# Palm-held air impact wrench, 3/8 inch

## Who needs it and why
Car and machine mechanics who run many bolts up to M10 in places where a pistol-shaped wrench won't go. They want a short, in-line, air-powered impact wrench that one hand holds and controls.

## Goals
- 100 Nm peak torque, tightening and loosening.
- One press of the thumb starts either direction without a change of grip. Letting go stops the tool. No more than 25 N at the edge of the control.
- At least four repeatable power settings for small bolts.
- The hose can trail back or to either side.
- Exhaust is muffled and kept off the fingers.
- The nose doesn't mark painted work.

## Size and mass
- At most 190 mm long without the hose fitting, wherever the hose points.
- At most 1.1 kg with the hose fitting.
- Over the front 40 mm, nothing more than 27 mm from the bolt's centre line.

## Interfaces
- Output: 3/8 inch driving square to ISO 1174, 9.44 to 9.53 mm across flats, holding the socket by friction.
- Air: 6.3 bar. Female 1/4 inch pipe port for R 1/4 and G 1/4 fittings; supplied with a series 20 plug, which stands 36 mm out of the port.

## Use and service
- Oily, gritty workshops and damp compressed air.
- A 200 N pull on the hose plug, in any direction, does no damage.
- A 150 N press on the control does no damage.
- Re-oiled without opening; opened with ordinary hand tools.

## Volume, cost and maker
- 8,000 a year.
- Making cost: 70 dollars at most.
- We make air tools in small batches. Tooling must pay for itself within three years' output.
- Fitters assemble by hand, with bench presses and ordinary gauges.

# The design

## What the tool has to withstand

Sizes along the tool are measured from the tip of the square.

1. **Torque comes from blows.** A vane motor that fits the palm gives 1.2 Nm at best: a vane standing 3.25 mm out, 37.9 mm long, at a mean radius of 15.1 mm, under 0.63 N/mm². Gearing that up to 100 Nm would put the same 100 Nm into the user's wrist. A hammer stores the motor's work over a turn and gives it up in one blow, so the hand feels little.
2. **The blow sets the clutch's loads.** The hammer meets the anvil at a lever of 8.2 mm, so 100 Nm means 12 kN.
3. **The hose sets the inlet's load.** 200 N at the plug's tip, 59.5 mm from the swivel's axis, bends the stem with 11.9 Nm.

## Fitting it into 190 mm

4. **Clutch, motor and valves stand in line.** The nose and its bearing take 36 mm, the clutch 40, the motor with its end plates 60. The valves sit in a back cap, beside the inlet. With the inlet pointing back, the port's mouth is at 178 mm.
5. **The inlet swivels under the tail.** A fixed port in the tail would be simpler, but would send the hose straight back only. The block turns all round on a 15 mm stem.
6. **The 27 mm limit bounds the hammer.** Heavy hammers want diameter. A 38.6 mm cage in a 39.4 mm bore, a 3.3 mm wall and the nose guard come to 23.9 mm from the axis. The oil screw's boss starts beyond 40 mm.
7. **The housing is aluminium.** The same walls in steel, some 70 cm³, would add 0.36 kg and pass 1.1 kg.

## One blow a turn, both ways

8. **One rocking dog.** The dog hangs on a pin in the cage, 14 mm off the axis. Its wing strikes the anvil's jaw; the motor's cam then rocks it clear, and the cage gathers speed for a turn. The anvil's eccentric back tips the wing in again, so no spring is needed. The dog is symmetric and works both ways. Two dogs would balance the blow, but some 14 mm more length would make the tool 192 mm long. They also cost more: a second dog and pin to harden and grind.
9. **The pin is 5.95 mm thick.** The front cage plate takes about 63% of the blow: 7.6 kN over 27.8 mm² is 274 MPa in shear, a mean for one blow. Peak stress, bending and fatigue must still be worked out, and the pin thickened if they are too high.
10. **The anvil is 42CrMo4 at 52 HRC.** 100 Nm twists the 9.48 mm square to about 570 MPa. Its notches see more, an estimated 1,100 to 1,300 MPa against 1,500 at yield, so the jaw's foot gets a 2 mm radius. At 106 Nm, the most that the motor should give, they see up to 1,380 MPa. That is only 8% below yield, on an estimate. Fatigue has to be calculated before release, and the radii enlarged if it governs.
11. **The clutch runs in oil.** Lip seals close both ends. Air leaking along the rotor is vented behind the rear seal, so it can't pressurise the oil. A slotted screw in the housing refills the bath.

## A motor that tolerates small-batch tolerances

12. **Six vanes, rotor 26.9 mm, bore 30.2 mm, 1.6 mm off centre.** The rotor comes within 0.05 mm of the wall between the two ports, which separates them. Air led under the vanes throws them out. Vanes 29.9 mm long would give only 94 Nm after 5 s on a hard joint. At 37.9 mm they do 27% more work a turn, and a blow's torque goes with the root of the work: 94 × √1.27 = 106 Nm. The heavier rotor may keep 5% of the work from the cage, which still leaves 94 × √(1.27 × 0.95) = 103 Nm.
13. **A picked shim sets the end play.** The rotor needs about 0.05 mm at each end. Plate, bearing and rotor together scatter more than that. Holding each to hundredths would cost more than gauging them and choosing a shim in steps of 0.05 mm.
14. **The gasket takes up the motor's length.** The plates and cylinder stand between a housing shoulder and a 1 mm rubber gasket, squeezed to 0.75 mm by four M4 screws.
15. **Exhaust leaves under the thumb control.** It runs round the cylinder's waist, through felt, and out of three slots that the paddle covers.

## One thumb, two directions

16. **A rocking paddle over two poppet valves.** A trigger with a reversing slide needs two actions to change direction. Here each wing opens its own valve. The plunger first shuts that side's vent, within 0.8 mm of free play, then lifts the valve about 2.2 mm. The other plunger stays up and vents the idle side.
17. **Force.** Air on the 5.46 mm plunger gives 15 N and the springs about 5 N. At the wing's edge that is 20 × 13.5 / 19 = 14 N.
18. **Hard presses go into the housing.** The paddle stops on a pad at 12 degrees, so the valves don't carry 150 N.
19. **Flow.** The tightest place, round the plunger's pin inside its spring, is 12.8 mm², equal to a 4 mm bore.
20. **Power setting.** A hollow barrel with a slanted top turns half a turn across the inlet hole. A sprung ball holds it in ten places.

## Making it at 8,000 a year

- **Housing, back cap, inlet block:** die-cast aluminium, then machined. Three years' output spreads the dies over 24,000 tools; milling these shapes from bar would cost machine time on every one. The castings need draft, and stock on bores and joint faces. The housing's bores grow toward the rear, so one chucking cuts them.
- **Regulator:** die-cast zinc, barrel turned.
- **Cage, dog, cam:** investment cast, hardened, ground. Inside corners get radii.
- **Anvil, rotor:** turned, milled or hobbed, hardened, ground.
- **Cylinder:** sintered steel, with its flues along the pressing axis; pressed from both ends, to keep its 38 mm evenly dense.
- **End plates:** turned 6061, hard anodised against rubbing vanes and damp air.
- **Paddle:** sawn from an extrusion, then milled.
- **Paddle pins, plungers:** cold-headed. **Bushing, valves, hammer pin:** turned from bar; the pin is then case-hardened and ground.
- **Vanes:** routed from phenolic laminate.
- **Gasket, felt, label:** cut with steel-rule dies.
- **Nose guard:** moulded nitrile, which covers the metal nose.
- **Retainer plate:** stamped and hardened. **Springs, socket ring:** coiled.
- **Bought:** 6900 and 696 bearings, lip seals, O-rings, screws, washers, shims, E-clip, detent ball, motor pin, hose plug.

## Assembly, from the rear

1. Press the bushing into the housing.
2. Put cam and dog into the cage, push the pin through, add the anvil, and load this clutch from behind.
3. Seat the bearings and rotor seal in the plates. Gauge, pick the shim and press the rotor home. Check the gap with a feeler.
4. Add vanes, cylinder, front plate, motor pin and felt. Slide the motor in until its spline enters the cam.
5. Fit valves, springs and plungers to the cap. Build up the inlet block, grease its stem, push it into the cap and lock it with washer and clip.
6. Lay the gasket on, set the paddle on its pins and screw the cap down.
7. Press in the nose seal, fill with oil, and fit the oil screw, guard, socket O-ring, socket ring and label. Test both ways.

## Check against the brief

- **100 Nm both ways:** not shown until tested. The estimate is 103 to 106 Nm after 5 s on a hard joint, only 3 to 6% over. If it falls short, vanes and cylinder must grow longer.
- **Length:** met, 178 mm with the inlet pointing back.
- **Mass:** likely, an estimated 1.02 to 1.04 kg against 1.1; to be weighed.
- **Front clearance:** met, 23.9 mm.
- **Thumb control:** met by calculation, 14 N against 25. Springs and line pressure shut the valves on release.
- **150 N press:** to be tested; the pad takes it.
- **Power settings:** met. Of the ten places, the last five leave less than half the inlet hole open, each by a different amount.
- **Hose direction:** met, all round.
- **200 N on the plug:** to be tested. The stem sees 64 MPa at its seal groove, perhaps double in the corners, against 160 at yield.
- **Exhaust:** the paddle keeps fingers off the slots, but turns the air out under its edges. Whether that misses the hand is to be tested, as is the noise; if it doesn't, the slots need deflectors.
- **Painted work:** met at the nose, which is rubber-covered.
- **Square and port:** met, 9.48 mm; Rp 1/4, tapped 12 mm deep so that G 1/4 fits too. Socket grip to be tested.
- **Grit and damp:** to be tested. There is no inlet strainer; one must be added before release.
- **Service:** met. The oil screw is outside, and one hex key opens the cap.
- **Hand assembly:** met, with presses, a depth gauge and a feeler.
- **Cost and tooling payback:** not costed. Parts, labour and dies must be quoted and set against 70 dollars and 24,000 tools before dies are ordered. The single dog, the castings, the picked shim and the standard bought parts serve both aims.

**Trade-offs accepted**
- On a very hard joint the cage rebounds and adds knocks, some backward. Whether these loosen the bolt is still to be measured.
- Under steady hammering on a rigid joint, anvil, dog and cam are wear parts. Their life is unknown, and the buyer must be asked what he needs.
- With shims in 0.05 mm steps, a rotor's end gap can lie anywhere from 0.025 to 0.075 mm.
- The swivel turns greased in the cap, without a bush. Aluminium on aluminium can gall in grit; if a trial shows it, a bush must go in.

**Open points**
- The wall round the port's thread is 4 mm, but only 2 mm over the ends of the retainer's two screw holes and 3 mm over the detent spring's hole. At 2.2 mm all round, the same pull on the wrench would stress it nearly twice as much. An overtightened plug could still split it and fly off with a live hose, so before release the wall must be tested with an overtightened plug.

design.py (build123d, millimetres) builds the pieces and their assembly, and ends with product, the parts list, where each made piece names the folder of its shop programs. Its other words: bodies: what moves as one, the first standing still; joins: how the copies of a body hold; joints: a tree, each at 0 in the pose drawn; holds_by: the pair that keeps a setting, or hand, or load; stops: copies that meet at the end of a range; followers: pushed along until they touch; springs: their two ends; order: each copy with the way it comes from, and how far; show: about six seconds of the product at work; stands: false if it is held, hung or bolted down; pushed: stays until it is moved on; yearly: how many are made in a year; spec: the ratings, loads, sizes and flows of such a product. Part 1 of 2:

FILE: design.py
"""Inline butterfly air impact wrench, 3/8 inch: six-vane motor, rocking-dog clutch, two poppet valves, swivel inlet."""
from functools import cache
from math import acos, asin, atan2, cos, degrees, radians, sin, sqrt, tan

from build123d import *


# Pieces on the tool's axis have Z along it and Y toward the paddle. A size that ends in _AT is measured from the anvil's tip.
# Lists of pairs are profiles of (radius, z) or outlines of (x, y); a third number rounds that corner.
LENGTH, AXIS_HEIGHT = 166, 60.9

# Housing and nose guard
BARREL_R, NOSE_AT, CAP_AT = 23, 19.5, 137
GASKET_T, GASKET_GAP = 1, 0.75  # as cut, and as the screws squeeze it; the rubber takes up the motor's length tolerance and clamps it
JOINT_AT = CAP_AT - GASKET_GAP
NOSE = [(13.4, NOSE_AT), (14, 20.2), (14, 22.6), (12.9, 23.4), (12.9, 25.6), (17, 27), (BARREL_R, 36)]  # lip for the guard
UPPER_ARCS, LOWER_ARCS = [(72, 14.5), (5.5, 80)], [(150, 7), (5.2, 84)]  # flank and corner: radius, and the angle where it ends
UPPER_SHOULDER, CREST_END, CREST, LOWER_SHOULDER = (62, 72), 77, 4, (80, 92)
GUARD_AT, GUARD_STEP_AT, GUARD_END_AT = 14, 21.5, 37
GUARD_R, GUARD_STEP_R, GUARD_END_R, GUARD_MOUTH_R = 16.2, 18, 23.9, 13.4
PIVOT_Y, PIVOT_D, LUG_AT, LUG_END_AT, LUG = 31, 3.5, 58.5, 65.2, ((8.5, 19), 4, 15)  # foot, top radius, slope
OIL_AT, OIL_BOSS_R, OIL_BOSS_Y = 51, 6.2, 28.2
OIL_THREAD, OIL_PITCH, OIL_SEAT_Y, OIL_WASHER_T = 5, 0.8, 25.2, 1
OIL_RECESS = [(5.1, OIL_SEAT_Y), (5.25, OIL_BOSS_Y), (0, OIL_BOSS_Y)]
LABEL_AT, LABEL_D, LABEL_T, RIM_R, RIM_X, RIM_DEPTH = 101.5, 27.5, 0.2, 15, 23.7, 0.3
PAD_W, PAD_L, PAD_Y, PAD_R = 22, 16, 27.4, 3  # takes the upper screws and stops the paddle
FRONT_PLATE_L, CYLINDER_L, REAR_PLATE_L = 14, 38, 8
REAR_PLATE_AT = JOINT_AT - REAR_PLATE_L
CYLINDER_AT = REAR_PLATE_AT - CYLINDER_L
MOTOR_AT = CYLINDER_AT - FRONT_PLATE_L
BUSH_D, BUSH_SEAT_AT, CLUTCH_BORE, MOTOR_BORE = 19, 31, 39.4, 41
NOSE_MOUTH = [(BUSH_D / 2 + 0.3, NOSE_AT), (BUSH_D / 2, NOSE_AT + 0.5)]  # leads the oil seal in
BORES = [(15, BUSH_SEAT_AT), (CLUTCH_BORE / 2, 36), (CLUTCH_BORE / 2, MOTOR_AT), (MOTOR_BORE / 2, MOTOR_AT), (MOTOR_BORE / 2, JOINT_AT - 0.8), (MOTOR_BORE / 2 + 0.3, JOINT_AT)]
UPPER_SCREWS, LOWER_SCREWS = [(-6, 23.2), (6, 23.2)], [(-16.7, -17.7), (16.7, -17.7)]
SCREW_D, SCREW_TAP, SCREW_DRILL, SCREW_CLEAR, WASHER_T = 4, 10.5, 12, 4.5, 1.2
GRILLE_X, GRILLE_L, GRILLE_W, GRILLE_Y = (-5.4, 0, 5.4), 17, 3.3, (18.5, 25)  # exhaust slots under the paddle, which deflects the air and keeps fingers off them

# Anvil: ISO 1174 square of 3/8 inch
SQUARE, SQUARE_END_AT, SQUARE_ROOT_R, CORNER_R, TIP_R, SHANK_D, CENTRE_HOLE = 9.48, 13.5, 1.5, 6.2, 4.7, 13, (2.5, 1)
RING_AT, RING_GROOVE_W, RING_GROOVE_D, RING_W, RING_WRAP = 2.9, 2.1, 6.3, 2, 330
RING_BORE_R, RING_EDGE_R, RING_CROWN_R = 4.45, 4.7, 4.97  # the crown leads the socket on
RING_MOUTH_R, RING_LEAD_IN_L = 4.55, 0.35  # a lead-in for the O-ring at both ends of the bore; the end faces catch on the groove's walls
RING_BORE = [(RING_MOUTH_R, -RING_W / 2), (RING_BORE_R, RING_LEAD_IN_L - RING_W / 2), (RING_BORE_R, RING_W / 2 - RING_LEAD_IN_L), (RING_MOUTH_R, RING_W / 2)]
COLLAR_AT, JAW_AT, JAW_END_AT, THRUST_AT, THRUST_R, TAIL_END_AT = 36.1, 42.8, 59.2, 61, 6, 66.8  # the thrust step keeps the jaw off the dog's tooth
JAW_R, JAW_GAP, CORE_R, JAW_ROOT_R, JAW_FOOT_R, RAMP_Y, RAMP_R, TAIL_D = 8.72, 124, 4.5, 2.6, 2, 2.8, 8.4, 7.95
ANVIL = [(0, 0), (TIP_R - 0.6, 0), (TIP_R, 1), (TIP_R, 4.3), (CORNER_R, 5.6), (CORNER_R, 17), (SHANK_D / 2 - 0.025, 18.5), (SHANK_D / 2 - 0.025, COLLAR_AT), (JAW_R, COLLAR_AT), (JAW_R, JAW_END_AT),
         (THRUST_R, JAW_END_AT), (THRUST_R, THRUST_AT), (TAIL_D / 2, THRUST_AT, 0.5), (TAIL_D / 2, TAIL_END_AT - 0.3), (TAIL_D / 2 - 0.3, TAIL_END_AT), (0, TAIL_END_AT)]
BUSH_L, BUSH_FLANGE_D, BUSH_FLANGE_T = 8, 26, 5
BUSHING = [(SHANK_D / 2, -BUSH_L), (BUSH_D / 2 - 0.3, -BUSH_L), (BUSH_D / 2 + 0.02, 1 - BUSH_L), (BUSH_D / 2 + 0.02, 0), (BUSH_FLANGE_D / 2, 0),
           (BUSH_FLANGE_D / 2, BUSH_FLANGE_T), (SHANK_D / 2 + 0.6, BUSH_FLANGE_T), (SHANK_D / 2, BUSH_FLANGE_T - 0.6)]
NOSE_SEAL, ROTOR_SEAL = (SHANK_D, BUSH_D, 3), (10, 17, 3)  # radial shaft seals at both ends of the oil bath: shaft, seat, width

# Rocking-dog clutch
CAGE_AT, CAGE_D, CAGE_L, WINDOW, BRIDGE_Y = 36.2, 38.6, 38.8, (9, 31.3), -12.9
CAGE_FRONT_BORE, CAGE_REAR_BORE, PIN_Y, PIN_HOLE, PIN_D, PIN_L = 17.5, 15, 14, 6, 5.95, 39.5
DOG_AT, DOG_L, TONGUE_L, DOG_HUB_R, DOG_HOLLOW_Y, DOG_BACK_Y = 45.4, 13.4, 6.8, 5, 9, 19
STRIKE_ANGLE, FACE_ANGLES, DOG_EDGE_R = 54, (31, 54.5), 0.4  # where the blow lands, about the tool's axis; the ends of a face, about the pin
FACE_R = PIN_Y * sin(radians(STRIKE_ANGLE))
TOOTH_Y, TOOTH_Z, TOOTH_D, TOOTH_TIP_Y, TOOTH_TIP_R, TOOTH_ROOT_R, TOOTH_FOOT_R, HOLLOW_END_R = 8, 15.8, 5.6, 6.2, 1.2, 0.7, 0.6, 1.2
FORK_SLOT, FORK_SLOT_Y, FORK_SLOT_R, FORK_DEPTH, HORN_PLAY, HORN, HORN_R = TOOTH_D + 0.2, 5.7, 1.8, 4.4, 7.4, (8, 14), 2.5
CAM_AT, CAM_R, FORK_T, CAM_L, PIN_ROOM = 61.3, 9.5, 6, 17.3, (10.8, 10.7, 3.6)  # the notch that the hammer pin swings in: width, floor, corner
CAM_HUB = [(CAGE_REAR_BORE / 2 - 0.03, FORK_T), (CAGE_REAR_BORE / 2 - 0.03, 13.7), (6.5, 14.7), (6.5, CAM_L)]
MODULE, TEETH, ADDENDUM, SPLINE_L, SPLINE_PLAY = 0.5, 18, 0.85, 5, 0.05  # stub teeth, to pass the front bearing and the seal
PILOT_D, PILOT_L, PILOT_MOUTH, CHIP_ROOM_W, SPLINE_MOUTH = 8, 5.6, 9, 1.5, 10.4  # the anvil's tail runs in a plain bore ahead of the spline
NECK_R, NECK_ROOT_R = MODULE * (TEETH / 2 - 1.3), 1

# Vane motor
CYLINDER_BORE, ECCENTRIC, CARTRIDGE_D = 30.2, 1.6, MOTOR_BORE - 0.04
PORT, PORT_END, PORT_D, PORT_DEPTH = (14, 5.5), (8.5, 11), 5, 8
WAIST, WAIST_R, EXHAUST_Z, EXHAUST_W, EXHAUST_Y = (3, 20.5), 17.4, (7.5, 16), 4, -15.2  # the room round the waist is the exhaust's expansion chamber
FLUE_ANGLE, FLUE_W, FLUE_DEPTH, FELT_T, FELT_ANGLE = 42, 8.5, 2.5, 2, 50
FEED_R, FEED_ANGLES, FEED_W, FEED_DEPTH = 6.4, (25, 110), 2.5, 1.2
KEY_Y, KEY_D, KEY_HOLE, KEY_AT, KEY_L = 16.8, 3, 3.1, 85.2, 60
ROTOR_D, END_PLAY, VANES, VANE_T, SLOT_W, SLOT_FLOOR = 26.9, 0.05, 6, 2, 2.1, (5.6, 3.8)  # the floor's radius at the ends and in the middle
ROTOR_L, VANE_TIP_R, VANE_ROOT = CYLINDER_L - 2 * END_PLAY, 13.4, (6.3, 4)
FRONT_BEARING, REAR_BEARING = (10, 22, 6), (6, 15, 5)  # 6900 and 696: bore, outside, width
JOURNAL_OVER, SEAT_UNDER = 0.004, 0.016  # k5 and N7; the rear bearing is pressed home on both rings, and with its shim sets the rotor's end play
JOURNAL_UNDER = 0.006  # g5: the rotor slides in the front bearing, so the anvil's thrust goes into the plate
FRONT_BEARING_AT, ROTOR_SEAL_AT, REAR_BEARING_AT, SPLINE_AT, REAR_SHOULDER_D = 78.7, 85, JOINT_AT - REAR_BEARING[2], 68, 8
ROTOR_SHIM = (6.05, REAR_SHOULDER_D, 1)  # picked in steps of 0.05 to suit the gauged plate, bearing and rotor, so that the rotor runs midway between the plates
ROTOR_SHIM_AT = REAR_BEARING_AT - ROTOR_SHIM[2]
PLATE_SEAL_Z, LEAK_ROOM_R, LEAK_ROOM_Z, LEAK_HOLE, LEAK_Z = 4, 7, 12.5, 1.5, 12.1
SEAL_CORD, SEAL_GROOVE_W, SEAL_GROOVE_DEPTH = 1.5, 2, 1.2
LEAD_IN, LEAD_IN_L = 0.7, 2  # at the mouths that O-rings pass

# Back cap; its Z starts at the gasket
CAP_L, CAP_PARTING, CAP_DRAFT, CAP_PAD_Y = 18.5, 17.5, 1.2, 26.9
GABLE_Z, GABLE, NOTCH, NOTCH_Z, HEAD_RECESS_D, HEAD_RECESS_Z = 11.7, ((20.5, 19.3), 4.6, 62), (12.6, -13.7), 11.5, 7.6, 14
SWIVEL_R, BOSS_R, BOSS_TOP_Y, BOSS_STEP_Y, BOSS_END_Y = 11.5, 11, -7.5, -23.5, -31
SWIVEL_AT = LENGTH - SWIVEL_R
VALVE_X, VALVE_Z, DECK_Y, DECK_W, PLUNGER_BORE = 13.5, 7.5, 20.8, 8, 5.5
LEDGE_D, LEDGE_Y, THROAT_D, SEAT_Y, SPRING_SEAT_Y, SEAT_W, SEAT_CUT, SEAT_DEPTH = 5.4, 1, 4.7, -1.5, -11, 9.4, 3, 12
SUPPLY = [(5.3, -10), (9.2, -6), (9.2, -1.8), (17.9, -1.8), (17.9, -6.5), (16.1, -10.2), (10.3, -10.2), (10.3, -16.6)]  # cored air chamber, all within the rear plate's rim
VENT = [(3.5, -7), (6, -3.5), (6, 11), (17.5, 11), (17.5, 16), (6.5, 16), (3.5, 13)]  # leads the idle port's air to the flues
PORT_ROOM = [(9.2, 1.5), (17.5, 1.5), (17.5, 8), (9.2, 8)]
ROOM_DEPTH, CORE_DRAFT = 14, 2
CLIP_ROOM, CLIP_ROOM_Y, CLIP_ROOM_R, CLIP_FACE_Y, CLIP_FACE_D, CLIP_FACE_H = (20.2, 6), -13.4, 9.5, -16.3, 18.8, 3
PIVOT_DEPTH, KEY_DEPTH = 5, 8.7

# Paddle, plungers and valves
PADDLE_AT, PADDLE_L, PADDLE_SWING, PADDLE_UNDER, PADDLE_HUB_R = 66.9, 80.1, 12, -1.7, 3
WING = [(2.5, 3.8), (4.2, 1.2), (15.6, 1.2), (17.4, 1.8), (19, 1.8), (19, PADDLE_UNDER)]
PADDLE_CHAMFER, PADDLE_CORNER_R, PADDLE_HOLE_DEPTH = 2.2, 4, 6
PIN_COLLAR_D, PIN_COLLAR_T, PIN_STUB = 6, 1.4, 4.3
PLUNGER_Y, PLUNGER_D, PUSH_PIN_D, PUSH_PIN_L, PLUNGER_STROKE, FREE_PLAY = 11.8, PLUNGER_BORE - 0.04, 2, 17, 3, 0.8
PLUNGER_L, VALVE_LIFT = PIVOT_Y + PADDLE_UNDER - PLUNGER_Y, PLUNGER_STROKE - FREE_PLAY
VALVE_BACK, VALVE_SEAL_Z, VALVE_HOLE_D, VALVE_HOLE_Z = -3.1, -0.75, PUSH_PIN_D + 0.1, PLUNGER_Y - PUSH_PIN_L - FREE_PLAY - SEAT_Y
VALVE = [(0, -5.5), (1.8, -5.5), (1.8, VALVE_BACK), (3.7, VALVE_BACK), (3.7, -1.75), (1.8, -1.75), (1.8, 0.25), (2.25, 0.25), (2.25, 0.5), (1.9, 0.7), (0, 0.7)]  # the spring grips its spigot
PLUNGER_SPRING = dict(wire=0.4, outer=5.3, active_coils=6, free_length=15.5, fitted_length=PLUNGER_Y - LEDGE_Y)
VALVE_SPRING = dict(wire=0.4, outer=4.4, active_coils=4, free_length=7.8, fitted_length=SEAT_Y + VALVE_BACK - SPRING_SEAT_Y)

# Swivel inlet; its Z is upright and starts at the flange's top
INLET_Y, BLOCK_R, FLANGE_R, BLOCK_Z = BOSS_END_Y - 0.1, 10.9, 12, -18
STEM_BORE, STEM_L, STEM_HOLE, STEM_SEALS = 15, 18.4, 6, (8.5, 11.8)  # the grooves lie far from the root, where the hose bends it most
SHIM, SHIM_Z = (12, 18, 0.5), CLIP_FACE_Y - INLET_Y  # DIN 988
CLIP_Z, CLIP_GROOVE_D, CLIP_D, CLIP_T, CLIP_MOUTH = SHIM_Z + SHIM[2], 8, 16, 1, 6.5  # DIN 6799 size 8, which has room to spread in the cap's channel as it goes on
STEM = [(FLANGE_R - 0.4, 0), (STEM_BORE / 2 - 0.03, 0, 0.8), (STEM_BORE / 2 - 0.03, SHIM_Z - 0.6), (STEM_BORE / 2 - 0.3, SHIM_Z - 0.2),
        (SHIM[0] / 2 - 0.05, SHIM_Z - 0.2), (SHIM[0] / 2 - 0.05, STEM_L - 0.5), (SHIM[0] / 2 - 0.5, STEM_L)]
ARM_Z, ARM_R, ARM_L, FEED_HOLE = -10, 10.6, 23.5, 6.5  # 4 mm of wall round the thread, but 2 over the ends of the foot's screw holes and 3 over the detent's hole; the arm swells only beyond the cap's boss, which it turns under
INLET_THREAD, INLET_PITCH, INLET_TAP, INLET_DRILL, PLUG_IN = 13.16, 1.337, 12, 14.1, 9.7  # Rp 1/4 of ISO 7-1, with the R 1/4 plug wrench-tight; deep enough for G 1/4 too
FOOT, FOOT_Z, FOOT_SCREWS = [(7, 6), (19.5, 9.7), (23, 6.7)], -24.4, [(19.2, -5.1), (19.2, 5.1)]
PANEL, PANEL_X, PANEL_Y, PANEL_TURN, PANEL_FRAME = (22, 6.2), 10.6, -11.3, 0, 0.8
KNOB_R, KNOB_T, FLUTES, FLUTE_R, FLUTE_DEPTH, KNOB_RECESS = 11.4, 5.7, 18, 1.7, 0.8, (2.2, 9, 3.5)
BARREL_BORE, BARREL_BORE_Z, BARREL_L, BARREL_LOW, BARREL_HOLLOW_R, BARREL_SEAL_Z = 13, -5.5, 10.8, 5.4, 4, 3.5
KNOB_Z, KNOB_POST, BALL_D, DETENT_HOLE, DETENT_END_X = BLOCK_Z - 0.3, 0.3, 3, 3.1, 20
DETENT_Z, BALL_X = KNOB_Z - KNOB_T / 2, KNOB_R - FLUTE_DEPTH + BALL_D / 2
DETENT_SPRING = dict(wire=0.35, outer=2.9, active_coils=5, free_length=8.5, fitted_length=DETENT_END_X - BALL_X - BALL_D / 2)
RETAINER_T, RETAINER_HOLE, RETAINER_WASHER_T, FOOT_TAP, FOOT_DRILL, RETAINER_TIP = 2, 3.4, 1, 5.8, 6.7, 10
REGULATOR_TURN, STOP_R, STOP_W, STOP_H = 180, 9.1, 1.3, 2  # a rib under the knob meets the retainer at full and at least air
RETAINER_SLOPE = atan2(FOOT[1][1], FOOT[1][0] + RETAINER_TIP)
STOP_ANGLE = degrees(RETAINER_SLOPE + asin((RETAINER_TIP * sin(RETAINER_SLOPE) + 0.03) / STOP_R))


def polar(r, angle):
    return Vector(r * cos(radians(angle)), r * sin(radians(angle)))


def both(half):
    """An outline from its right half."""
    return [*half, *[(-x, y) for x, y in reversed(half)]]


def shape(points, radius=0):
    """A face from an outline, with round corners."""
    corners = [p[:2] for p in points]
    with BuildSketch(mode=Mode.PRIVATE) as outline:
        Polygon(*(corners if Face(Wire.make_polygon(corners)).normal_at().Z > 0 else corners[::-1]), align=None)
        if radius:
            fillet(outline.vertices(), radius)
        for x, y, r in [p for p in points if len(p) == 3]:
            fillet(outline.vertices().sort_by_distance((x, y))[0], r)
    return outline.sketch


def turned(profile, mode=Mode.ADD, at=Location(), radius=0):
    """Adds or cuts a profile that is revolved about Z."""
    add(at * revolve(Plane.XZ * shape(profile, radius), Axis.Z, mode=Mode.PRIVATE), mode=mode)


def groove(z, d, width):
    turned([(d / 2, z - width / 2), (d, z - width / 2), (d, z + width / 2), (d / 2, z + width / 2)], Mode.SUBTRACT)


def hole(at, along, d, depth, point=True):
    """Cuts a drilled or flat-bottomed hole."""
    turned([(0, 0), (d / 2, 0), (d / 2, depth), (0, depth + point * 0.3 * d)], Mode.SUBTRACT, Plane(at, z_dir=along).location)


def sealing_bore(at, along, d, depth):
    """Cuts a bore with a lead-in of 20 degrees for its O-rings."""
    turned([(0, 0), (d / 2 + LEAD_IN, 0), (d / 2, LEAD_IN_L), (d / 2, depth), (0, depth)], Mode.SUBTRACT, Plane(at, z_dir=along).location)


def tapped(at, along, d, pitch, thread, depth):
    hole(at, along, d, thread, point=False)
    hole(at, along, round(d - pitch, 1), depth)


def relieve(outline, start, end, radius):
    """Cuts away what lies round an outline, and leaves a radius at its foot."""
    with BuildPart(mode=Mode.PRIVATE) as room:
        with BuildSketch(Plane.XY.offset(start)):
            Circle(BARREL_R)
            add(outline, mode=Mode.SUBTRACT)
        extrude(amount=end - start)
        fillet(room.faces().sort_by(Axis.Z)[0].inner_wires()[0].edges(), radius)
    add(room.part, mode=Mode.SUBTRACT)


def section(upper=1, lower=1, crest=0, grow=0):
    """The body's outline of tangent arcs. Each half goes from round (0) to its full corners (1); a crest lifts the upper ones."""
    (flank, angle), corner = UPPER_ARCS
    arcs = []
    for rows, full, way in (([(flank + crest * CREST, angle), corner], upper, 1), (LOWER_ARCS, lower, -1)):
        end, start, points = Vector(BARREL_R, 0), 0, [(BARREL_R + grow, 0)]
        for r, stop in [*rows, (0, 90)]:
            r = r or end.X / cos(radians(start))
            centre = end - polar(r, start)
            for angle in ((start + stop) / 2, stop):
                end = centre + polar(r, angle)
                point = end * full + polar(BARREL_R * (1 - full) + grow, angle)
                points.append((point.X, way * point.Y))
            start = stop
        points = [*points[:5], points[-1], *both(points[:5])[5:]]
        arcs += [Edge.make_three_point_arc(*points[i:i + 3]) for i in range(0, 10, 2)]
    return Face(Wire(arcs))


def ease(z, start, end):
    t = min(max((z - start) / (end - start), 0), 1)
    return t * t * (3 - 2 * t)


def drafted(outline, start, end):
    """A feature on top of the housing, whose ends lean in from the parting."""
    with BuildPart(mode=Mode.PRIVATE) as feature:
        extrude(Plane.XY.offset(start) * outline, end - start)
        extrude(Plane.ZY * shape([(start, 0), (end, 0), (end, 50), (start, 50)]), 15, both=True, taper=CORE_DRAFT, mode=Mode.INTERSECT)
    return feature.part


def pad(top):
    return shape([(PAD_W / 2, 16), (PAD_W / 2, top), (0, top + 0.4), (-PAD_W / 2, top), (-PAD_W / 2, 16)], PAD_R)

def peak(foot, radius, angle):
    """A lug's outline: round about the pivot, with sides that curve down to its foot."""
    touch = Vector(0, PIVOT_Y) + polar(radius, angle)
    with BuildSketch(mode=Mode.PRIVATE) as outline:
        with BuildLine():
            ThreePointArc(touch, (0, PIVOT_Y + radius), (-touch.X, touch.Y))
            for way in (-1, 1):
                TangentArc((way * touch.X, touch.Y), (way * foot[0], foot[1]), tangent=polar(1, 270 + way * angle))
            Line((-foot[0], foot[1]), foot)
        make_face()
    return outline.sketch

@cache
def housing_body():
    """The outside of the housing, as the two die halves form it."""
    start, end = UPPER_SHOULDER[0], LOWER_SHOULDER[1]
    with BuildPart() as lug:
        add(drafted(peak(*LUG), LUG_AT, LUG_END_AT))
        fillet(lug.edges().filter_by(lambda e: e.center().Y > 20 and e.bounding_box().size.Z < 1), 0.6)
    with BuildPart() as boss:
        with BuildSketch(Plane.ZX.offset(18)):
            SlotCenterPoint((LUG_AT, 0), (OIL_AT, 0), 2 * OIL_BOSS_R)
        extrude(amount=OIL_BOSS_Y)
        extrude(shape([(10, 0), (10, OIL_BOSS_Y - 0.35), (0, OIL_BOSS_Y), (-10, OIL_BOSS_Y - 0.35), (-10, 0)]), LUG_AT + 2, mode=Mode.INTERSECT)
    with BuildPart() as body:
        turned([(0, NOSE_AT), *NOSE, (BARREL_R, start), (0, start)])
        loft([Plane.XY.offset(z) * section(ease(z, *UPPER_SHOULDER), ease(z, *LOWER_SHOULDER), 1 - ease(z, UPPER_SHOULDER[1], CREST_END)) for z in range(start, end + 1)])
        extrude(Plane.XY.offset(end) * section(), JOINT_AT - end, dir=(0, 0, 1))
        add([boss.part, lug.part])
        fillet(body.edges(Select.NEW).filter_by(lambda e: 18 < e.center().Y < 24 and e.center().Z < LUG_END_AT - 0.6), 1)
        add(split(drafted(pad(PAD_Y), JOINT_AT - PAD_L, JOINT_AT + 1), Plane.XY.offset(JOINT_AT), Keep.BOTTOM, mode=Mode.PRIVATE))
        turned([(0, 19), (RIM_R + 1.5, 19), (RIM_R, RIM_X), (LABEL_D / 2 + 0.2, RIM_X), (LABEL_D / 2 + 0.1, RIM_X - RIM_DEPTH), (0, RIM_X - RIM_DEPTH)],
               at=Plane((0, 0, LABEL_AT), z_dir=(-1, 0, 0)).location)
    return body.part


def grille():
    with BuildPart(mode=Mode.PRIVATE) as openings:
        with BuildSketch(Plane.ZX.offset(GRILLE_Y[0])) as plan:
            with Locations(*[(CYLINDER_AT + sum(WAIST) / 2, x) for x in GRILLE_X]):
                SlotOverall(GRILLE_L, GRILLE_W)
        extrude(plan.sketch, GRILLE_Y[1] - GRILLE_Y[0], taper=-CORE_DRAFT)
    return openings.part


def make_housing():
    with BuildPart() as housing:
        add(housing_body())
        turned([(0, NOSE_AT), *NOSE_MOUTH, (BUSH_D / 2, BUSH_SEAT_AT), *BORES, (0, JOINT_AT)], Mode.SUBTRACT)
        for x, y in UPPER_SCREWS + LOWER_SCREWS:
            tapped((x, y, JOINT_AT), (0, 0, -1), SCREW_D, 0.7, SCREW_TAP, SCREW_DRILL)
        hole((0, PIVOT_Y, LUG_AT - 1), (0, 0, 1), PIVOT_D, LUG_END_AT - LUG_AT + 2)
        turned([(0, OIL_SEAT_Y), *OIL_RECESS], Mode.SUBTRACT, Plane.ZX.shift_origin((0, 0, OIL_AT)).location)
        hole((0, OIL_SEAT_Y, OIL_AT), (0, -1, 0), OIL_THREAD, 9)
        add(grille(), mode=Mode.SUBTRACT)
    return housing.part


def make_nose_guard():
    with BuildPart() as guard:
        with BuildSketch(Plane.XZ) as wall:
            with BuildLine():
                Polyline((GUARD_END_R, GUARD_END_AT), (BARREL_R, GUARD_END_AT), *NOSE[::-1], (GUARD_MOUTH_R, GUARD_AT), (GUARD_R, GUARD_AT), (GUARD_STEP_R, GUARD_STEP_AT))
                RadiusArc((GUARD_STEP_R, GUARD_STEP_AT), (GUARD_END_R, GUARD_END_AT), -40)
            make_face()
            fillet(wall.vertices().group_by(Axis.Y)[0], 0.8)
        revolve(axis=Axis.Z)
    return guard.part


def make_label():
    with BuildPart() as label:
        Cylinder(LABEL_D / 2, LABEL_T, align=(Align.CENTER, Align.CENTER, Align.MIN))
    return label.part


def make_bushing():
    with BuildPart() as bushing:
        turned(BUSHING)
    return bushing.part


def jaw_outline():
    """A notch toward +Y, whose shoulders take the blows. The eccentric back lifts the dog's trailing wing, and so holds the leading one in until just before each blow."""
    with BuildSketch(mode=Mode.PRIVATE) as outline:
        with Locations((0, RAMP_Y)):
            Circle(RAMP_R)
        Polygon((0, 0), *[tuple(polar(2 * JAW_R, 90 + k * JAW_GAP / 2))[:2] for k in (-1, 0, 1)], align=None, mode=Mode.SUBTRACT)
        Circle(CORE_R)
        fillet(outline.vertices().filter_by(lambda v: abs(v.center().length - CORE_R) < 0.01), JAW_ROOT_R)
    return outline.sketch


def make_anvil():
    with BuildPart() as anvil:
        turned(ANVIL)
        groove(RING_AT, RING_GROOVE_D, RING_GROOVE_W)
        hole((0, 0, 0), (0, 0, 1), *CENTRE_HOLE)
        for k in range(4):
            with BuildSketch(Plane.XZ.rotated((0, 0, 90 * k))):
                with Locations((SQUARE / 2 + 5, 0)):
                    RectangleRounded(10, 2 * SQUARE_END_AT, SQUARE_ROOT_R)
            extrude(amount=SQUARE, both=True, mode=Mode.SUBTRACT)
        relieve(jaw_outline(), JAW_AT, THRUST_AT, JAW_FOOT_R)
    return anvil.part


def make_socket_ring():
    with BuildPart() as ring:
        with BuildSketch(Plane.XZ):
            with BuildLine():
                crown = ThreePointArc((RING_EDGE_R, -RING_W / 2), (RING_CROWN_R, 0), (RING_EDGE_R, RING_W / 2))
                Polyline(crown @ 0, *RING_BORE, crown @ 1)
            make_face()
        revolve(axis=Axis.Z, revolution_arc=RING_WRAP)
    return ring.part


def cage_body():
    """Two plates, joined by a bridge that balances the dog."""
    with BuildPart() as cage:
        Cylinder(CAGE_D / 2, CAGE_L, align=(Align.CENTER, Align.CENTER, Align.MIN))
        chamfer(cage.edges().filter_by(GeomType.CIRCLE), 0.8)
        with BuildSketch(Plane.ZY):
            with Locations((sum(WINDOW) / 2, BRIDGE_Y + CAGE_D / 2)):
                RectangleRounded(WINDOW[1] - WINDOW[0], CAGE_D, 1.5)
        extrude(amount=CAGE_D, both=True, mode=Mode.SUBTRACT)
    return cage.part


def make_hammer_cage():
    with BuildPart() as cage:
        add(cage_body())
        hole((0, 0, 0), (0, 0, 1), CAGE_FRONT_BORE, WINDOW[0])
        hole((0, 0, 0), (0, 0, 1), CAGE_REAR_BORE, CAGE_L)
        hole((0, PIN_Y, 0), (0, 0, 1), PIN_HOLE, CAGE_L)
    return cage.part


def tongue_outline():
    """The dog's hub, with the tooth that the cam pushes."""
    with BuildSketch(mode=Mode.PRIVATE) as outline:
        with Locations((0, TOOTH_Y - PIN_Y)):
            Circle(TOOTH_D / 2)
        Circle(DOG_HUB_R)
        split(bisect_by=Plane.ZX.offset(TOOTH_TIP_Y - PIN_Y))
        fillet(outline.vertices().group_by(Axis.Y)[0], TOOTH_TIP_R)
        fillet(outline.vertices().sort_by_distance((0, 1 - DOG_HUB_R))[:2], TOOTH_ROOT_R)
    return outline.sketch


DOG_EDGE, DOG_HEEL = [polar(FACE_R, angle - 90) for angle in FACE_ANGLES]
DOG_HOLLOW = Edge.make_three_point_arc(DOG_EDGE, (0, DOG_HOLLOW_Y - PIN_Y), (-DOG_EDGE.X, DOG_EDGE.Y))


def dog_hollow():
    """The room for the anvil's jaw, which runs out with a radius under the tooth."""
    with BuildPart(mode=Mode.PRIVATE) as room:
        turned([(0, 0), (DOG_HOLLOW.radius, 0), (DOG_HOLLOW.radius, TOOTH_Z, HOLLOW_END_R), (0, TOOTH_Z)], at=Pos(DOG_HOLLOW.arc_center))
    return room.part


def dog_body():
    """About its pin. The striking faces are arcs about the pin, so the blow lands on a crown however far the dog has rocked in."""
    edge, heel = DOG_EDGE, DOG_HEEL
    with BuildSketch(mode=Mode.PRIVATE) as wings:
        with BuildLine():
            add(DOG_HOLLOW)
            ThreePointArc(heel, (0, DOG_BACK_Y - PIN_Y), (-heel.X, heel.Y))
            RadiusArc(heel, edge, FACE_R)
            RadiusArc((-edge.X, edge.Y), (-heel.X, heel.Y), FACE_R)
        make_face()
        fillet(wings.vertices(), DOG_EDGE_R)
    with BuildPart() as dog:
        extrude(wings.sketch, DOG_L + TONGUE_L, dir=(0, 0, 1))
        extrude(tongue_outline(), DOG_L + TONGUE_L, dir=(0, 0, 1))
        relieve(tongue_outline(), DOG_L, DOG_L + TONGUE_L, TOOTH_FOOT_R)
        add(dog_hollow(), mode=Mode.SUBTRACT)
        chamfer(dog.edges().group_by(Axis.Z)[-1], TOOTH_FOOT_R - 0.1)
    return dog.part


def make_hammer_dog():
    with BuildPart() as dog:
        add(dog_body())
        hole((0, 0, 0), (0, 0, 1), PIN_HOLE, DOG_L + TONGUE_L)
    return dog.part


def pin(d, length, edge=0.3):
    with BuildPart() as rod:
        Cylinder(d / 2, length, align=(Align.CENTER, Align.CENTER, Align.MIN))
        chamfer(rod.edges().filter_by(GeomType.CIRCLE), edge)
    return rod.part


def make_hammer_pin():
    return pin(PIN_D, PIN_L)


def spline(play=0):
    """Involute teeth of 20 degrees: three points on each flank."""
    base, flank = MODULE * TEETH / 2 * cos(radians(20)), []
    for r in (MODULE * (TEETH / 2 + k) for k in (-1.25, 0, ADDENDUM)):
        angle = acos(min(base / r, 1))
        flank.append((r + play, 90 / TEETH + degrees(tan(radians(20)) - radians(20) - tan(angle) + angle + (play - 0.01) / r)))
    return [tuple(polar(r, 360 * k / TEETH + way * half))[:2] for k in range(TEETH) for way in (-1, 1) for r, half in flank[::-way]]


def cam_body():
    """The fork pushes the dog's tooth; its horns meet the dog's hub once the leading wing is well clear of the jaw. A back wall ties its two sides together."""
    hub, corner, upward = polar(PIN_Y, 90 - HORN_PLAY), DOG_HUB_R + 0.25, (Align.CENTER, Align.MIN)
    with BuildPart(mode=Mode.PRIVATE) as pocket:
        with BuildSketch() as fork:
            with Locations((0, hub.Y - corner)):
                RectangleRounded(2 * (hub.X + DOG_HUB_R), PIN_Y, corner, align=upward)
            with Locations((0, FORK_SLOT_Y)):
                RectangleRounded(FORK_SLOT, PIN_Y, FORK_SLOT_R, align=upward)
            fillet(fork.vertices().sort_by_distance((0, hub.Y))[:2], 0.5)
        extrude(amount=FORK_DEPTH)
        fillet(pocket.edges().group_by(Axis.Z)[-1], TOOTH_FOOT_R)
    with BuildPart() as cam:
        with BuildSketch():
            Circle(CAM_R)
            add(shape(both([(CAM_R - 0.5, 0), (HORN[0] + HORN_R, HORN[1] + HORN_R)]), HORN_R))
            with Locations((0, PIN_ROOM[1])):
                RectangleRounded(PIN_ROOM[0], PIN_Y, PIN_ROOM[2], align=upward, mode=Mode.SUBTRACT)
        extrude(amount=FORK_T)
        add(pocket.part, mode=Mode.SUBTRACT)
        turned([(0, FORK_T), *CAM_HUB, (0, CAM_L)])
    return cam.part


CAM_BORE = [(PILOT_MOUTH / 2, 0), (PILOT_D / 2, (PILOT_MOUTH - PILOT_D) / 2), (PILOT_D / 2, CAM_L - (SPLINE_MOUTH - PILOT_D) / 2), (SPLINE_MOUTH / 2, CAM_L)]


def make_drive_cam():
    with BuildPart() as cam:
        add(cam_body())
        turned([(0, 0), *CAM_BORE, (0, CAM_L)], Mode.SUBTRACT)
        hole((0, 0, PILOT_L), (0, 0, 1), SPLINE_MOUTH, CHIP_ROOM_W, point=False)  # lets the broach run out
        extrude(Plane.XY.offset(PILOT_L) * shape(spline(SPLINE_PLAY)), CAM_L - PILOT_L, mode=Mode.SUBTRACT)
    return cam.part


def rotor_profile():
    """From the spline's end."""
    tip, front, rear = MODULE * (TEETH / 2 + ADDENDUM), (FRONT_BEARING[0] - JOURNAL_UNDER) / 2, (REAR_BEARING[0] + JOURNAL_OVER) / 2
    face = CYLINDER_AT + END_PLAY
    points = [(0, SPLINE_AT), (tip - 0.5, SPLINE_AT), (tip, SPLINE_AT + 0.5), (tip, FRONT_BEARING_AT), (front, FRONT_BEARING_AT + 0.3), (front, face),
              (ROTOR_D / 2, face), (ROTOR_D / 2, face + ROTOR_L), (REAR_SHOULDER_D / 2, face + ROTOR_L), (REAR_SHOULDER_D / 2, ROTOR_SHIM_AT),
              (rear, ROTOR_SHIM_AT), (rear, JOINT_AT - 0.5), (rear - 0.3, JOINT_AT - 0.2), (0, JOINT_AT - 0.2)]
    return [(r, z - SPLINE_AT) for r, z in points]


def vane_outline(root, top):
    """Length along X, and the curved root toward the rotor's axis."""
    end, middle = root
    with BuildSketch(mode=Mode.PRIVATE) as outline:
        with BuildLine():
            ThreePointArc((-ROTOR_L / 2, end), (0, middle), (ROTOR_L / 2, end))
            Polyline((ROTOR_L / 2, end), (ROTOR_L / 2, top), (-ROTOR_L / 2, top), (-ROTOR_L / 2, end))
        make_face()
    return outline.sketch


def make_rotor():
    with BuildPart() as rotor:
        turned(rotor_profile())
        neck = [(NECK_R, SPLINE_L), (ROTOR_D, SPLINE_L), (ROTOR_D, FRONT_BEARING_AT - SPLINE_AT), (NECK_R, FRONT_BEARING_AT - SPLINE_AT)]
        turned(neck, Mode.SUBTRACT, radius=NECK_ROOT_R)  # lets the hob run out
        with BuildSketch():
            Circle(FRONT_BEARING[0])
            add(shape(spline()), mode=Mode.SUBTRACT)
        extrude(amount=SPLINE_L + NECK_ROOT_R, mode=Mode.SUBTRACT)
        slot = Plane.ZY.shift_origin((0, 0, CYLINDER_AT + CYLINDER_L / 2 - SPLINE_AT)) * vane_outline(SLOT_FLOOR, ROTOR_D)
        for k in range(VANES):
            extrude(Rot(0, 0, 360 * k / VANES) * slot, SLOT_W / 2, both=True, mode=Mode.SUBTRACT)
    return rotor.part


def make_vane():
    with BuildPart() as vane:
        extrude(vane_outline(VANE_ROOT, VANE_TIP_R), VANE_T)
    return vane.part


def slots(start, end, width):
    """A slot and its mirror image."""
    for way in (-1, 1):
        SlotCenterPoint((way * (start[0] + end[0]) / 2, (start[1] + end[1]) / 2), (way * end[0], end[1]), width)


FLUE_WAY = polar(1, 90 - FLUE_ANGLE)
FLUE_ENDS = [FLUE_WAY * MOTOR_BORE / 2 + polar(way * (FLUE_W / 2 - FLUE_DEPTH), -FLUE_ANGLE) for way in (-1, 1)]


def flues():
    """Two notches in the rims of rear plate and cylinder, from the cap's vent to the exhaust chamber."""
    with BuildSketch(mode=Mode.PRIVATE) as outline:
        slots(*[tuple(end) for end in FLUE_ENDS], 2 * FLUE_DEPTH)
    return outline.sketch


def felt_section(thickness):
    with BuildSketch(mode=Mode.PRIVATE) as outline:
        Circle(MOTOR_BORE / 2 - FELT_T + thickness)
        Circle(MOTOR_BORE / 2 - FELT_T, mode=Mode.SUBTRACT)
        Polygon((0, 0), *[tuple(polar(MOTOR_BORE, 90 + way * FELT_ANGLE / 2))[:2] for way in (-1, 1)], align=None, mode=Mode.INTERSECT)
    return outline.sketch


def cylinder_outline(stock=0):
    """With a seat for the silencer, and under that a groove for the motor pin."""
    with BuildSketch(mode=Mode.PRIVATE) as outline:
        Circle(CARTRIDGE_D / 2 + stock)
        add([flues(), felt_section(2 * FELT_T)], mode=Mode.SUBTRACT)
        SlotCenterPoint((0, KEY_Y + KEY_HOLE), (0, KEY_Y), KEY_HOLE, mode=Mode.SUBTRACT)
    return outline.sketch


def make_cylinder():
    with BuildPart() as cylinder:
        extrude(cylinder_outline(), CYLINDER_L)
        hole((0, -ECCENTRIC, 0), (0, 0, 1), CYLINDER_BORE, CYLINDER_L)
        turned([(WAIST_R, WAIST[0]), (MOTOR_BORE, WAIST[0]), (MOTOR_BORE, WAIST[1]), (WAIST_R, WAIST[1])], Mode.SUBTRACT, Pos(0, -ECCENTRIC))
        with BuildSketch(Plane.XY.offset(CYLINDER_L)):
            slots(PORT, PORT_END, PORT_D)
        extrude(amount=-PORT_DEPTH, mode=Mode.SUBTRACT)
        with Locations(*[(0, EXHAUST_Y, z) for z in EXHAUST_Z]):
            Box(MOTOR_BORE, 10, EXHAUST_W, align=(Align.CENTER, Align.MAX, Align.CENTER), mode=Mode.SUBTRACT)
    return cylinder.part


def make_silencer():
    """Coarse felt under the exhaust slots; it also keeps grit out."""
    with BuildPart() as felt:
        extrude(felt_section(FELT_T), ROTOR_L)
    return felt.part


def plate_profiles(length, seat, bearing, steps, shaft):
    """Outside and inside of an end plate, from its outer face. The seat's floor bears on the outer ring only; steps of (radius, floor) follow it."""
    r = (bearing[1] - SEAT_UNDER) / 2
    outside = [(CARTRIDGE_D / 2 - 0.15, 0), (CARTRIDGE_D / 2, 0.3), (CARTRIDGE_D / 2, length)]
    inside = [(r + 0.1, 0), (r, 0.2), (r, seat)]
    for r, floor in [*steps, (shaft / 2 + 0.15, length)]:
        inside += [(r, inside[-1][1]), (r, floor)]
    return outside, inside


FRONT_PLATE = plate_profiles(FRONT_PLATE_L, FRONT_BEARING_AT + FRONT_BEARING[2] - MOTOR_AT, FRONT_BEARING,
                             [(ROTOR_SEAL[1] / 2, ROTOR_SEAL_AT + ROTOR_SEAL[2] - MOTOR_AT), (LEAK_ROOM_R, LEAK_ROOM_Z)], FRONT_BEARING[0])
REAR_PLATE = plate_profiles(REAR_PLATE_L, REAR_BEARING[2], REAR_BEARING, [(REAR_BEARING[1] / 2 - 1.8, REAR_BEARING[2] + 0.4)], REAR_SHOULDER_D)

FRONT_PLATE_HOLES = [  # at, along, diameter, depth: the motor pin's, and two that lead leaked air from behind the seal into a flue
    (Vector(0, KEY_Y, FRONT_PLATE_L), Vector(0, 0, -1), KEY_HOLE, CYLINDER_AT - KEY_AT + 0.5),
    (FLUE_WAY * CARTRIDGE_D / 2 + (0, 0, LEAK_Z), -FLUE_WAY, LEAK_HOLE, CARTRIDGE_D / 2 - LEAK_ROOM_R + 0.5),
    (FLUE_WAY * (MOTOR_BORE / 2 - FLUE_DEPTH + LEAK_HOLE / 2) + (0, 0, FRONT_PLATE_L), Vector(0, 0, -1), LEAK_HOLE, FRONT_PLATE_L - LEAK_Z)]


def make_front_plate():
    with BuildPart() as plate:
        turned(FRONT_PLATE[0] + FRONT_PLATE[1][::-1])
        groove(PLATE_SEAL_Z, MOTOR_BORE - 2 * SEAL_GROOVE_DEPTH, SEAL_GROOVE_W)
        for drilled in FRONT_PLATE_HOLES:
            hole(*drilled)
    return plate.part


def make_rear_plate():
    with BuildPart() as plate:
        turned(REAR_PLATE[0] + REAR_PLATE[1][::-1])
        for x, y, d in ((0, KEY_Y, KEY_HOLE), (*PORT, PORT_D), (-PORT[0], PORT[1], PORT_D)):
            hole((x, y, 0), (0, 0, 1), d, REAR_PLATE_L)
        extrude(flues(), REAR_PLATE_L, mode=Mode.SUBTRACT)
        with BuildSketch(Plane.XY.offset(REAR_PLATE_L)):  # air under the vanes throws them out at the start
            SlotArc(Edge.make_circle(FEED_R, start_angle=90 - FEED_ANGLES[1], end_angle=90 - FEED_ANGLES[0]), FEED_W)
            mirror(about=Plane.YZ)
            slots(PORT, tuple(polar(FEED_R, 90 - FEED_ANGLES[0])), FEED_W)  # aslant, so that a vane's end always has a land to run on
        extrude(amount=-FEED_DEPTH, mode=Mode.SUBTRACT)
    return plate.part


GASKET_HOLES = [*[(x, y, SCREW_D + 0.2) for x, y in UPPER_SCREWS + LOWER_SCREWS], (0, KEY_Y, KEY_HOLE), (0, 0, 12), (*PORT, PORT_D), (-PORT[0], PORT[1], PORT_D)]


def make_gasket():
    with BuildPart() as gasket:
        with BuildSketch():
            add([section(), pad(PAD_Y - 0.2)])
            add(flues(), mode=Mode.SUBTRACT)
            for x, y, d in GASKET_HOLES:
                with Locations((x, y)):
                    Circle(d / 2, mode=Mode.SUBTRACT)
        extrude(amount=GASKET_T, dir=(0, 0, 1))
    return gasket.part


def notches():
    """Room for the heads of the lower screws."""
    with BuildPart(mode=Mode.PRIVATE) as room:
        for way in (-1, 1):
            outline = shape([(way * x, y) for x, y in (NOTCH, (30, NOTCH[1]), (30, -30), (NOTCH[0], -30))], 3.5)
            extrude(Plane.XY.offset(NOTCH_Z) * outline, CAP_L - NOTCH_Z, taper=-CORE_DRAFT)
    return room.part


@cache
def cap_body():
    """The back cap as cast, with its air chambers."""
    grow, parting = CAP_PARTING * tan(radians(CAP_DRAFT)), Plane.XY.offset(CAP_PARTING)
    upright = Plane.ZX.shift_origin((0, 0, SWIVEL_AT - CAP_AT)).location
    with BuildPart() as channel:
        with BuildSketch():
            with Locations((0, CLIP_ROOM_Y)):
                RectangleRounded(*CLIP_ROOM, 1.2)
        extrude(amount=CAP_PARTING + CLIP_ROOM_R + 1, taper=CORE_DRAFT)
        with BuildSketch(Plane.ZX):
            Rectangle(2 * CAP_PARTING, 2 * BARREL_R)
            with Locations((SWIVEL_AT - CAP_AT, 0)):
                Circle(CLIP_ROOM_R)
        extrude(amount=BOSS_END_Y, mode=Mode.INTERSECT)
    with BuildPart() as cap:
        loft([section(), parting * section(grow=grow), Plane.XY.offset(CAP_L) * section(grow=grow - 0.8)], ruled=True)
        extrude(Plane.XY.offset(GABLE_Z) * pad(CAP_PAD_Y), -GABLE_Z, taper=CAP_DRAFT)
        extrude(parting * peak(*GABLE), GABLE_Z - CAP_PARTING, taper=CAP_DRAFT)
        extrude(parting * peak(*GABLE), CAP_L - CAP_PARTING, taper=40)
        turned([(0, BOSS_END_Y), (SWIVEL_R, BOSS_END_Y), (SWIVEL_R, BOSS_STEP_Y - 0.5), (BOSS_R, BOSS_STEP_Y), (BOSS_R, BOSS_TOP_Y - 2), (BOSS_R - 1.5, BOSS_TOP_Y - 0.4), (0, BOSS_TOP_Y)], at=upright)
        add(notches(), mode=Mode.SUBTRACT)
        with BuildSketch(Plane.XY.offset(HEAD_RECESS_Z)):
            with Locations(*UPPER_SCREWS):
                Circle(HEAD_RECESS_D / 2)
        extrude(amount=CAP_L - HEAD_RECESS_Z, taper=-4, mode=Mode.SUBTRACT)
        for room in (both(SUPPLY), both(VENT), PORT_ROOM, both(PORT_ROOM)[4:]):
            with BuildPart(mode=Mode.SUBTRACT) as core:
                extrude(shape(room, 1.5), ROOM_DEPTH)
                draft(core.faces().sort_by(Axis.Z)[1:-1], Plane.XY, CORE_DRAFT)
                fillet(core.edges().group_by(Axis.Z)[-1], 0.6)
        add(channel.part, mode=Mode.SUBTRACT)
        turned([(0, 0), (2, 0), (1.4, GABLE_Z), (0, GABLE_Z)], Mode.SUBTRACT, Pos(0, UPPER_SCREWS[0][1]))  # cored against porosity
    return cap.part


def make_back_cap():
    with BuildPart() as cap:
        add(cap_body())
        for way in (-1, 1):
            with BuildSketch():  # the valve's seat is milled flat
                with Locations((way * VALVE_X, SEAT_Y - SEAT_CUT / 2)):
                    SlotOverall(SEAT_W, SEAT_CUT)
            extrude(amount=SEAT_DEPTH, mode=Mode.SUBTRACT)
            with BuildSketch(Plane.ZX.offset(DECK_Y)):
                SlotCenterPoint((VALVE_Z, way * BARREL_R), (VALVE_Z, way * VALVE_X), DECK_W)
            extrude(amount=10, mode=Mode.SUBTRACT)
            for d, floor in ((PLUNGER_BORE, PORT[1]), (LEDGE_D, LEDGE_Y), (THROAT_D, SPRING_SEAT_Y)):
                hole((way * VALVE_X, DECK_Y, VALVE_Z), (0, -1, 0), d, DECK_Y - floor, point=False)
        sealing_bore((0, BOSS_END_Y, SWIVEL_AT - CAP_AT), (0, 1, 0), STEM_BORE, CLIP_FACE_Y - BOSS_END_Y)
        hole((0, CLIP_FACE_Y, SWIVEL_AT - CAP_AT), (0, 1, 0), CLIP_FACE_D, CLIP_FACE_H, point=False)
        for x, y in UPPER_SCREWS + LOWER_SCREWS:
            hole((x, y, 0), (0, 0, 1), SCREW_CLEAR, CAP_L)
        hole((0, KEY_Y, 0), (0, 0, 1), KEY_HOLE, KEY_DEPTH)
        hole((0, PIVOT_Y, GABLE_Z), (0, 0, 1), PIVOT_D, PIVOT_DEPTH)
    return cap.part


def paddle_section():
    with BuildSketch(mode=Mode.PRIVATE) as outline:
        add(shape(both(WING)))
        Circle(PADDLE_HUB_R)
        fillet(outline.vertices().group_by(Axis.Y)[-1], 2.5)
        fillet(outline.vertices().filter_by(lambda v: abs(v.X) > 4), 0.5)
    return outline.sketch


def make_paddle():
    with BuildPart() as paddle:
        extrude(paddle_section(), PADDLE_L)
        with BuildSketch(Plane.ZX) as plan:
            Rectangle(PADDLE_L, 2 * WING[-1][0] + 0.2, align=(Align.MIN, Align.CENTER))
            chamfer(plan.vertices().group_by(Axis.X)[0], PADDLE_CHAMFER)
            fillet(plan.vertices().group_by(Axis.X)[-1], PADDLE_CORNER_R)
        extrude(amount=5, both=True, mode=Mode.INTERSECT)
        hole((0, 0, 0), (0, 0, 1), PIVOT_D, PADDLE_HOLE_DEPTH)
        hole((0, 0, PADDLE_L), (0, 0, -1), PIVOT_D, PADDLE_HOLE_DEPTH)
    return paddle.part


PIN_HALF = [(PIN_COLLAR_D / 2, PIN_COLLAR_T / 2), (PIVOT_D / 2 - 0.05, PIN_COLLAR_T / 2), (PIVOT_D / 2 - 0.05, PIN_COLLAR_T / 2 + PIN_STUB - 0.3), (PIVOT_D / 2 - 0.3, PIN_COLLAR_T / 2 + PIN_STUB), (0, PIN_COLLAR_T / 2 + PIN_STUB)]
PADDLE_PIN = [(r, -z) for r, z in PIN_HALF[::-1]] + PIN_HALF


def make_paddle_pin():
    with BuildPart() as pivot:
        turned(PADDLE_PIN)
    return pivot.part


PLUNGER = [(0, -PUSH_PIN_L), (PUSH_PIN_D / 2, -PUSH_PIN_L), (PUSH_PIN_D / 2, -1.5), (1.6, 0), (PLUNGER_D / 2 - 0.1, 0), (PLUNGER_D / 2, 0.15), (PLUNGER_D / 2, PLUNGER_L - PLUNGER_D / 2)]


def make_plunger():
    """Its lower edge shuts the vent just before its pin opens the valve."""
    with BuildPart() as plunger:
        with BuildSketch(Plane.XZ):
            with BuildLine():
                Polyline((0, PLUNGER_L), *PLUNGER)
                RadiusArc(PLUNGER[-1], (0, PLUNGER_L), -PLUNGER_D / 2)
            make_face()
        revolve(axis=Axis.Z)
    return plunger.part


def make_valve():
    with BuildPart() as valve:
        turned(VALVE)
        hole((0, 0, VALVE[-1][1]), (0, 0, -1), VALVE_HOLE_D, VALVE[-1][1] - VALVE_HOLE_Z, point=False)
    return valve.part


def tube(bore, outer, length):
    with BuildPart() as ring:
        turned([(bore / 2, 0), (outer / 2, 0), (outer / 2, length), (bore / 2, length)])
    return ring.part


def coil(wire, outer, fitted_length, **_):
    return tube(outer - 2 * wire, outer, fitted_length)  # the room that the coils take


def make_plunger_spring():
    return coil(**PLUNGER_SPRING)


def make_valve_spring():
    return coil(**VALVE_SPRING)


def make_detent_spring():
    return coil(**DETENT_SPRING)


@cache
def block_body():
    """The inlet block as cast, without its stem."""
    panel = Plane((PANEL_X, PANEL_Y, ARM_Z), x_dir=polar(1, PANEL_TURN), z_dir=polar(1, PANEL_TURN - 90))
    with BuildPart() as block:
        turned([(0, 0), (FLANGE_R - 0.4, 0), (FLANGE_R, -0.4), (FLANGE_R, -3), (BLOCK_R, -4), (BLOCK_R, BLOCK_Z), (0, BLOCK_Z)])
        turned([(0, 0), (ARM_R - 1.6, 0), (ARM_R - 1.6, 12.3), (ARM_R, 14), (ARM_R, ARM_L - 0.6), (ARM_R - 0.6, ARM_L), (0, ARM_L)], at=Plane.YZ.shift_origin((0, 0, ARM_Z)).location)
        extrude(Plane.XY.offset(ARM_Z) * shape([*FOOT, (ARM_L - 0.2, 0), *[(x, -y) for x, y in FOOT[::-1]]], 3), FOOT_Z - ARM_Z)
        turned([(0, BLOCK_Z), (KNOB_R + 0.4, BLOCK_Z), (KNOB_R + 0.8, FOOT_Z), (0, FOOT_Z)], Mode.SUBTRACT)
        with BuildSketch(panel):
            RectangleRounded(*PANEL, 0.6)
        extrude(amount=-4, taper=-8)
        with BuildSketch(panel):
            RectangleRounded(PANEL[0] - 2 * PANEL_FRAME, PANEL[1] - 2 * PANEL_FRAME, 0.4)
        extrude(amount=-0.3, taper=15, mode=Mode.SUBTRACT)
    return block.part


def make_inlet_block():
    with BuildPart() as block:
        turned([(0, -1), (STEM[0][0], -1), *STEM, (0, STEM_L)])
        for z in STEM_SEALS:
            groove(z, STEM_BORE - 2 * SEAL_GROOVE_DEPTH, SEAL_GROOVE_W)
        groove(CLIP_Z + CLIP_T / 2, CLIP_GROOVE_D, CLIP_T + 0.05)
        add(block_body())
        hole((0, 0, STEM_L), (0, 0, -1), STEM_HOLE, STEM_L - BARREL_BORE_Z)
        sealing_bore((0, 0, BLOCK_Z), (0, 0, 1), BARREL_BORE, BARREL_BORE_Z - BLOCK_Z)
        tapped((ARM_L, 0, ARM_Z), (-1, 0, 0), INLET_THREAD, INLET_PITCH, INLET_TAP, INLET_DRILL)
        hole((ARM_L, 0, ARM_Z), (-1, 0, 0), FEED_HOLE, ARM_L - 3)
        hole((0, 0, DETENT_Z), (1, 0, 0), DETENT_HOLE, DETENT_END_X)
        for x, y in FOOT_SCREWS:
            tapped((x, y, FOOT_Z), (0, 0, 1), 3, 0.5, FOOT_TAP, FOOT_DRILL)
    return block.part
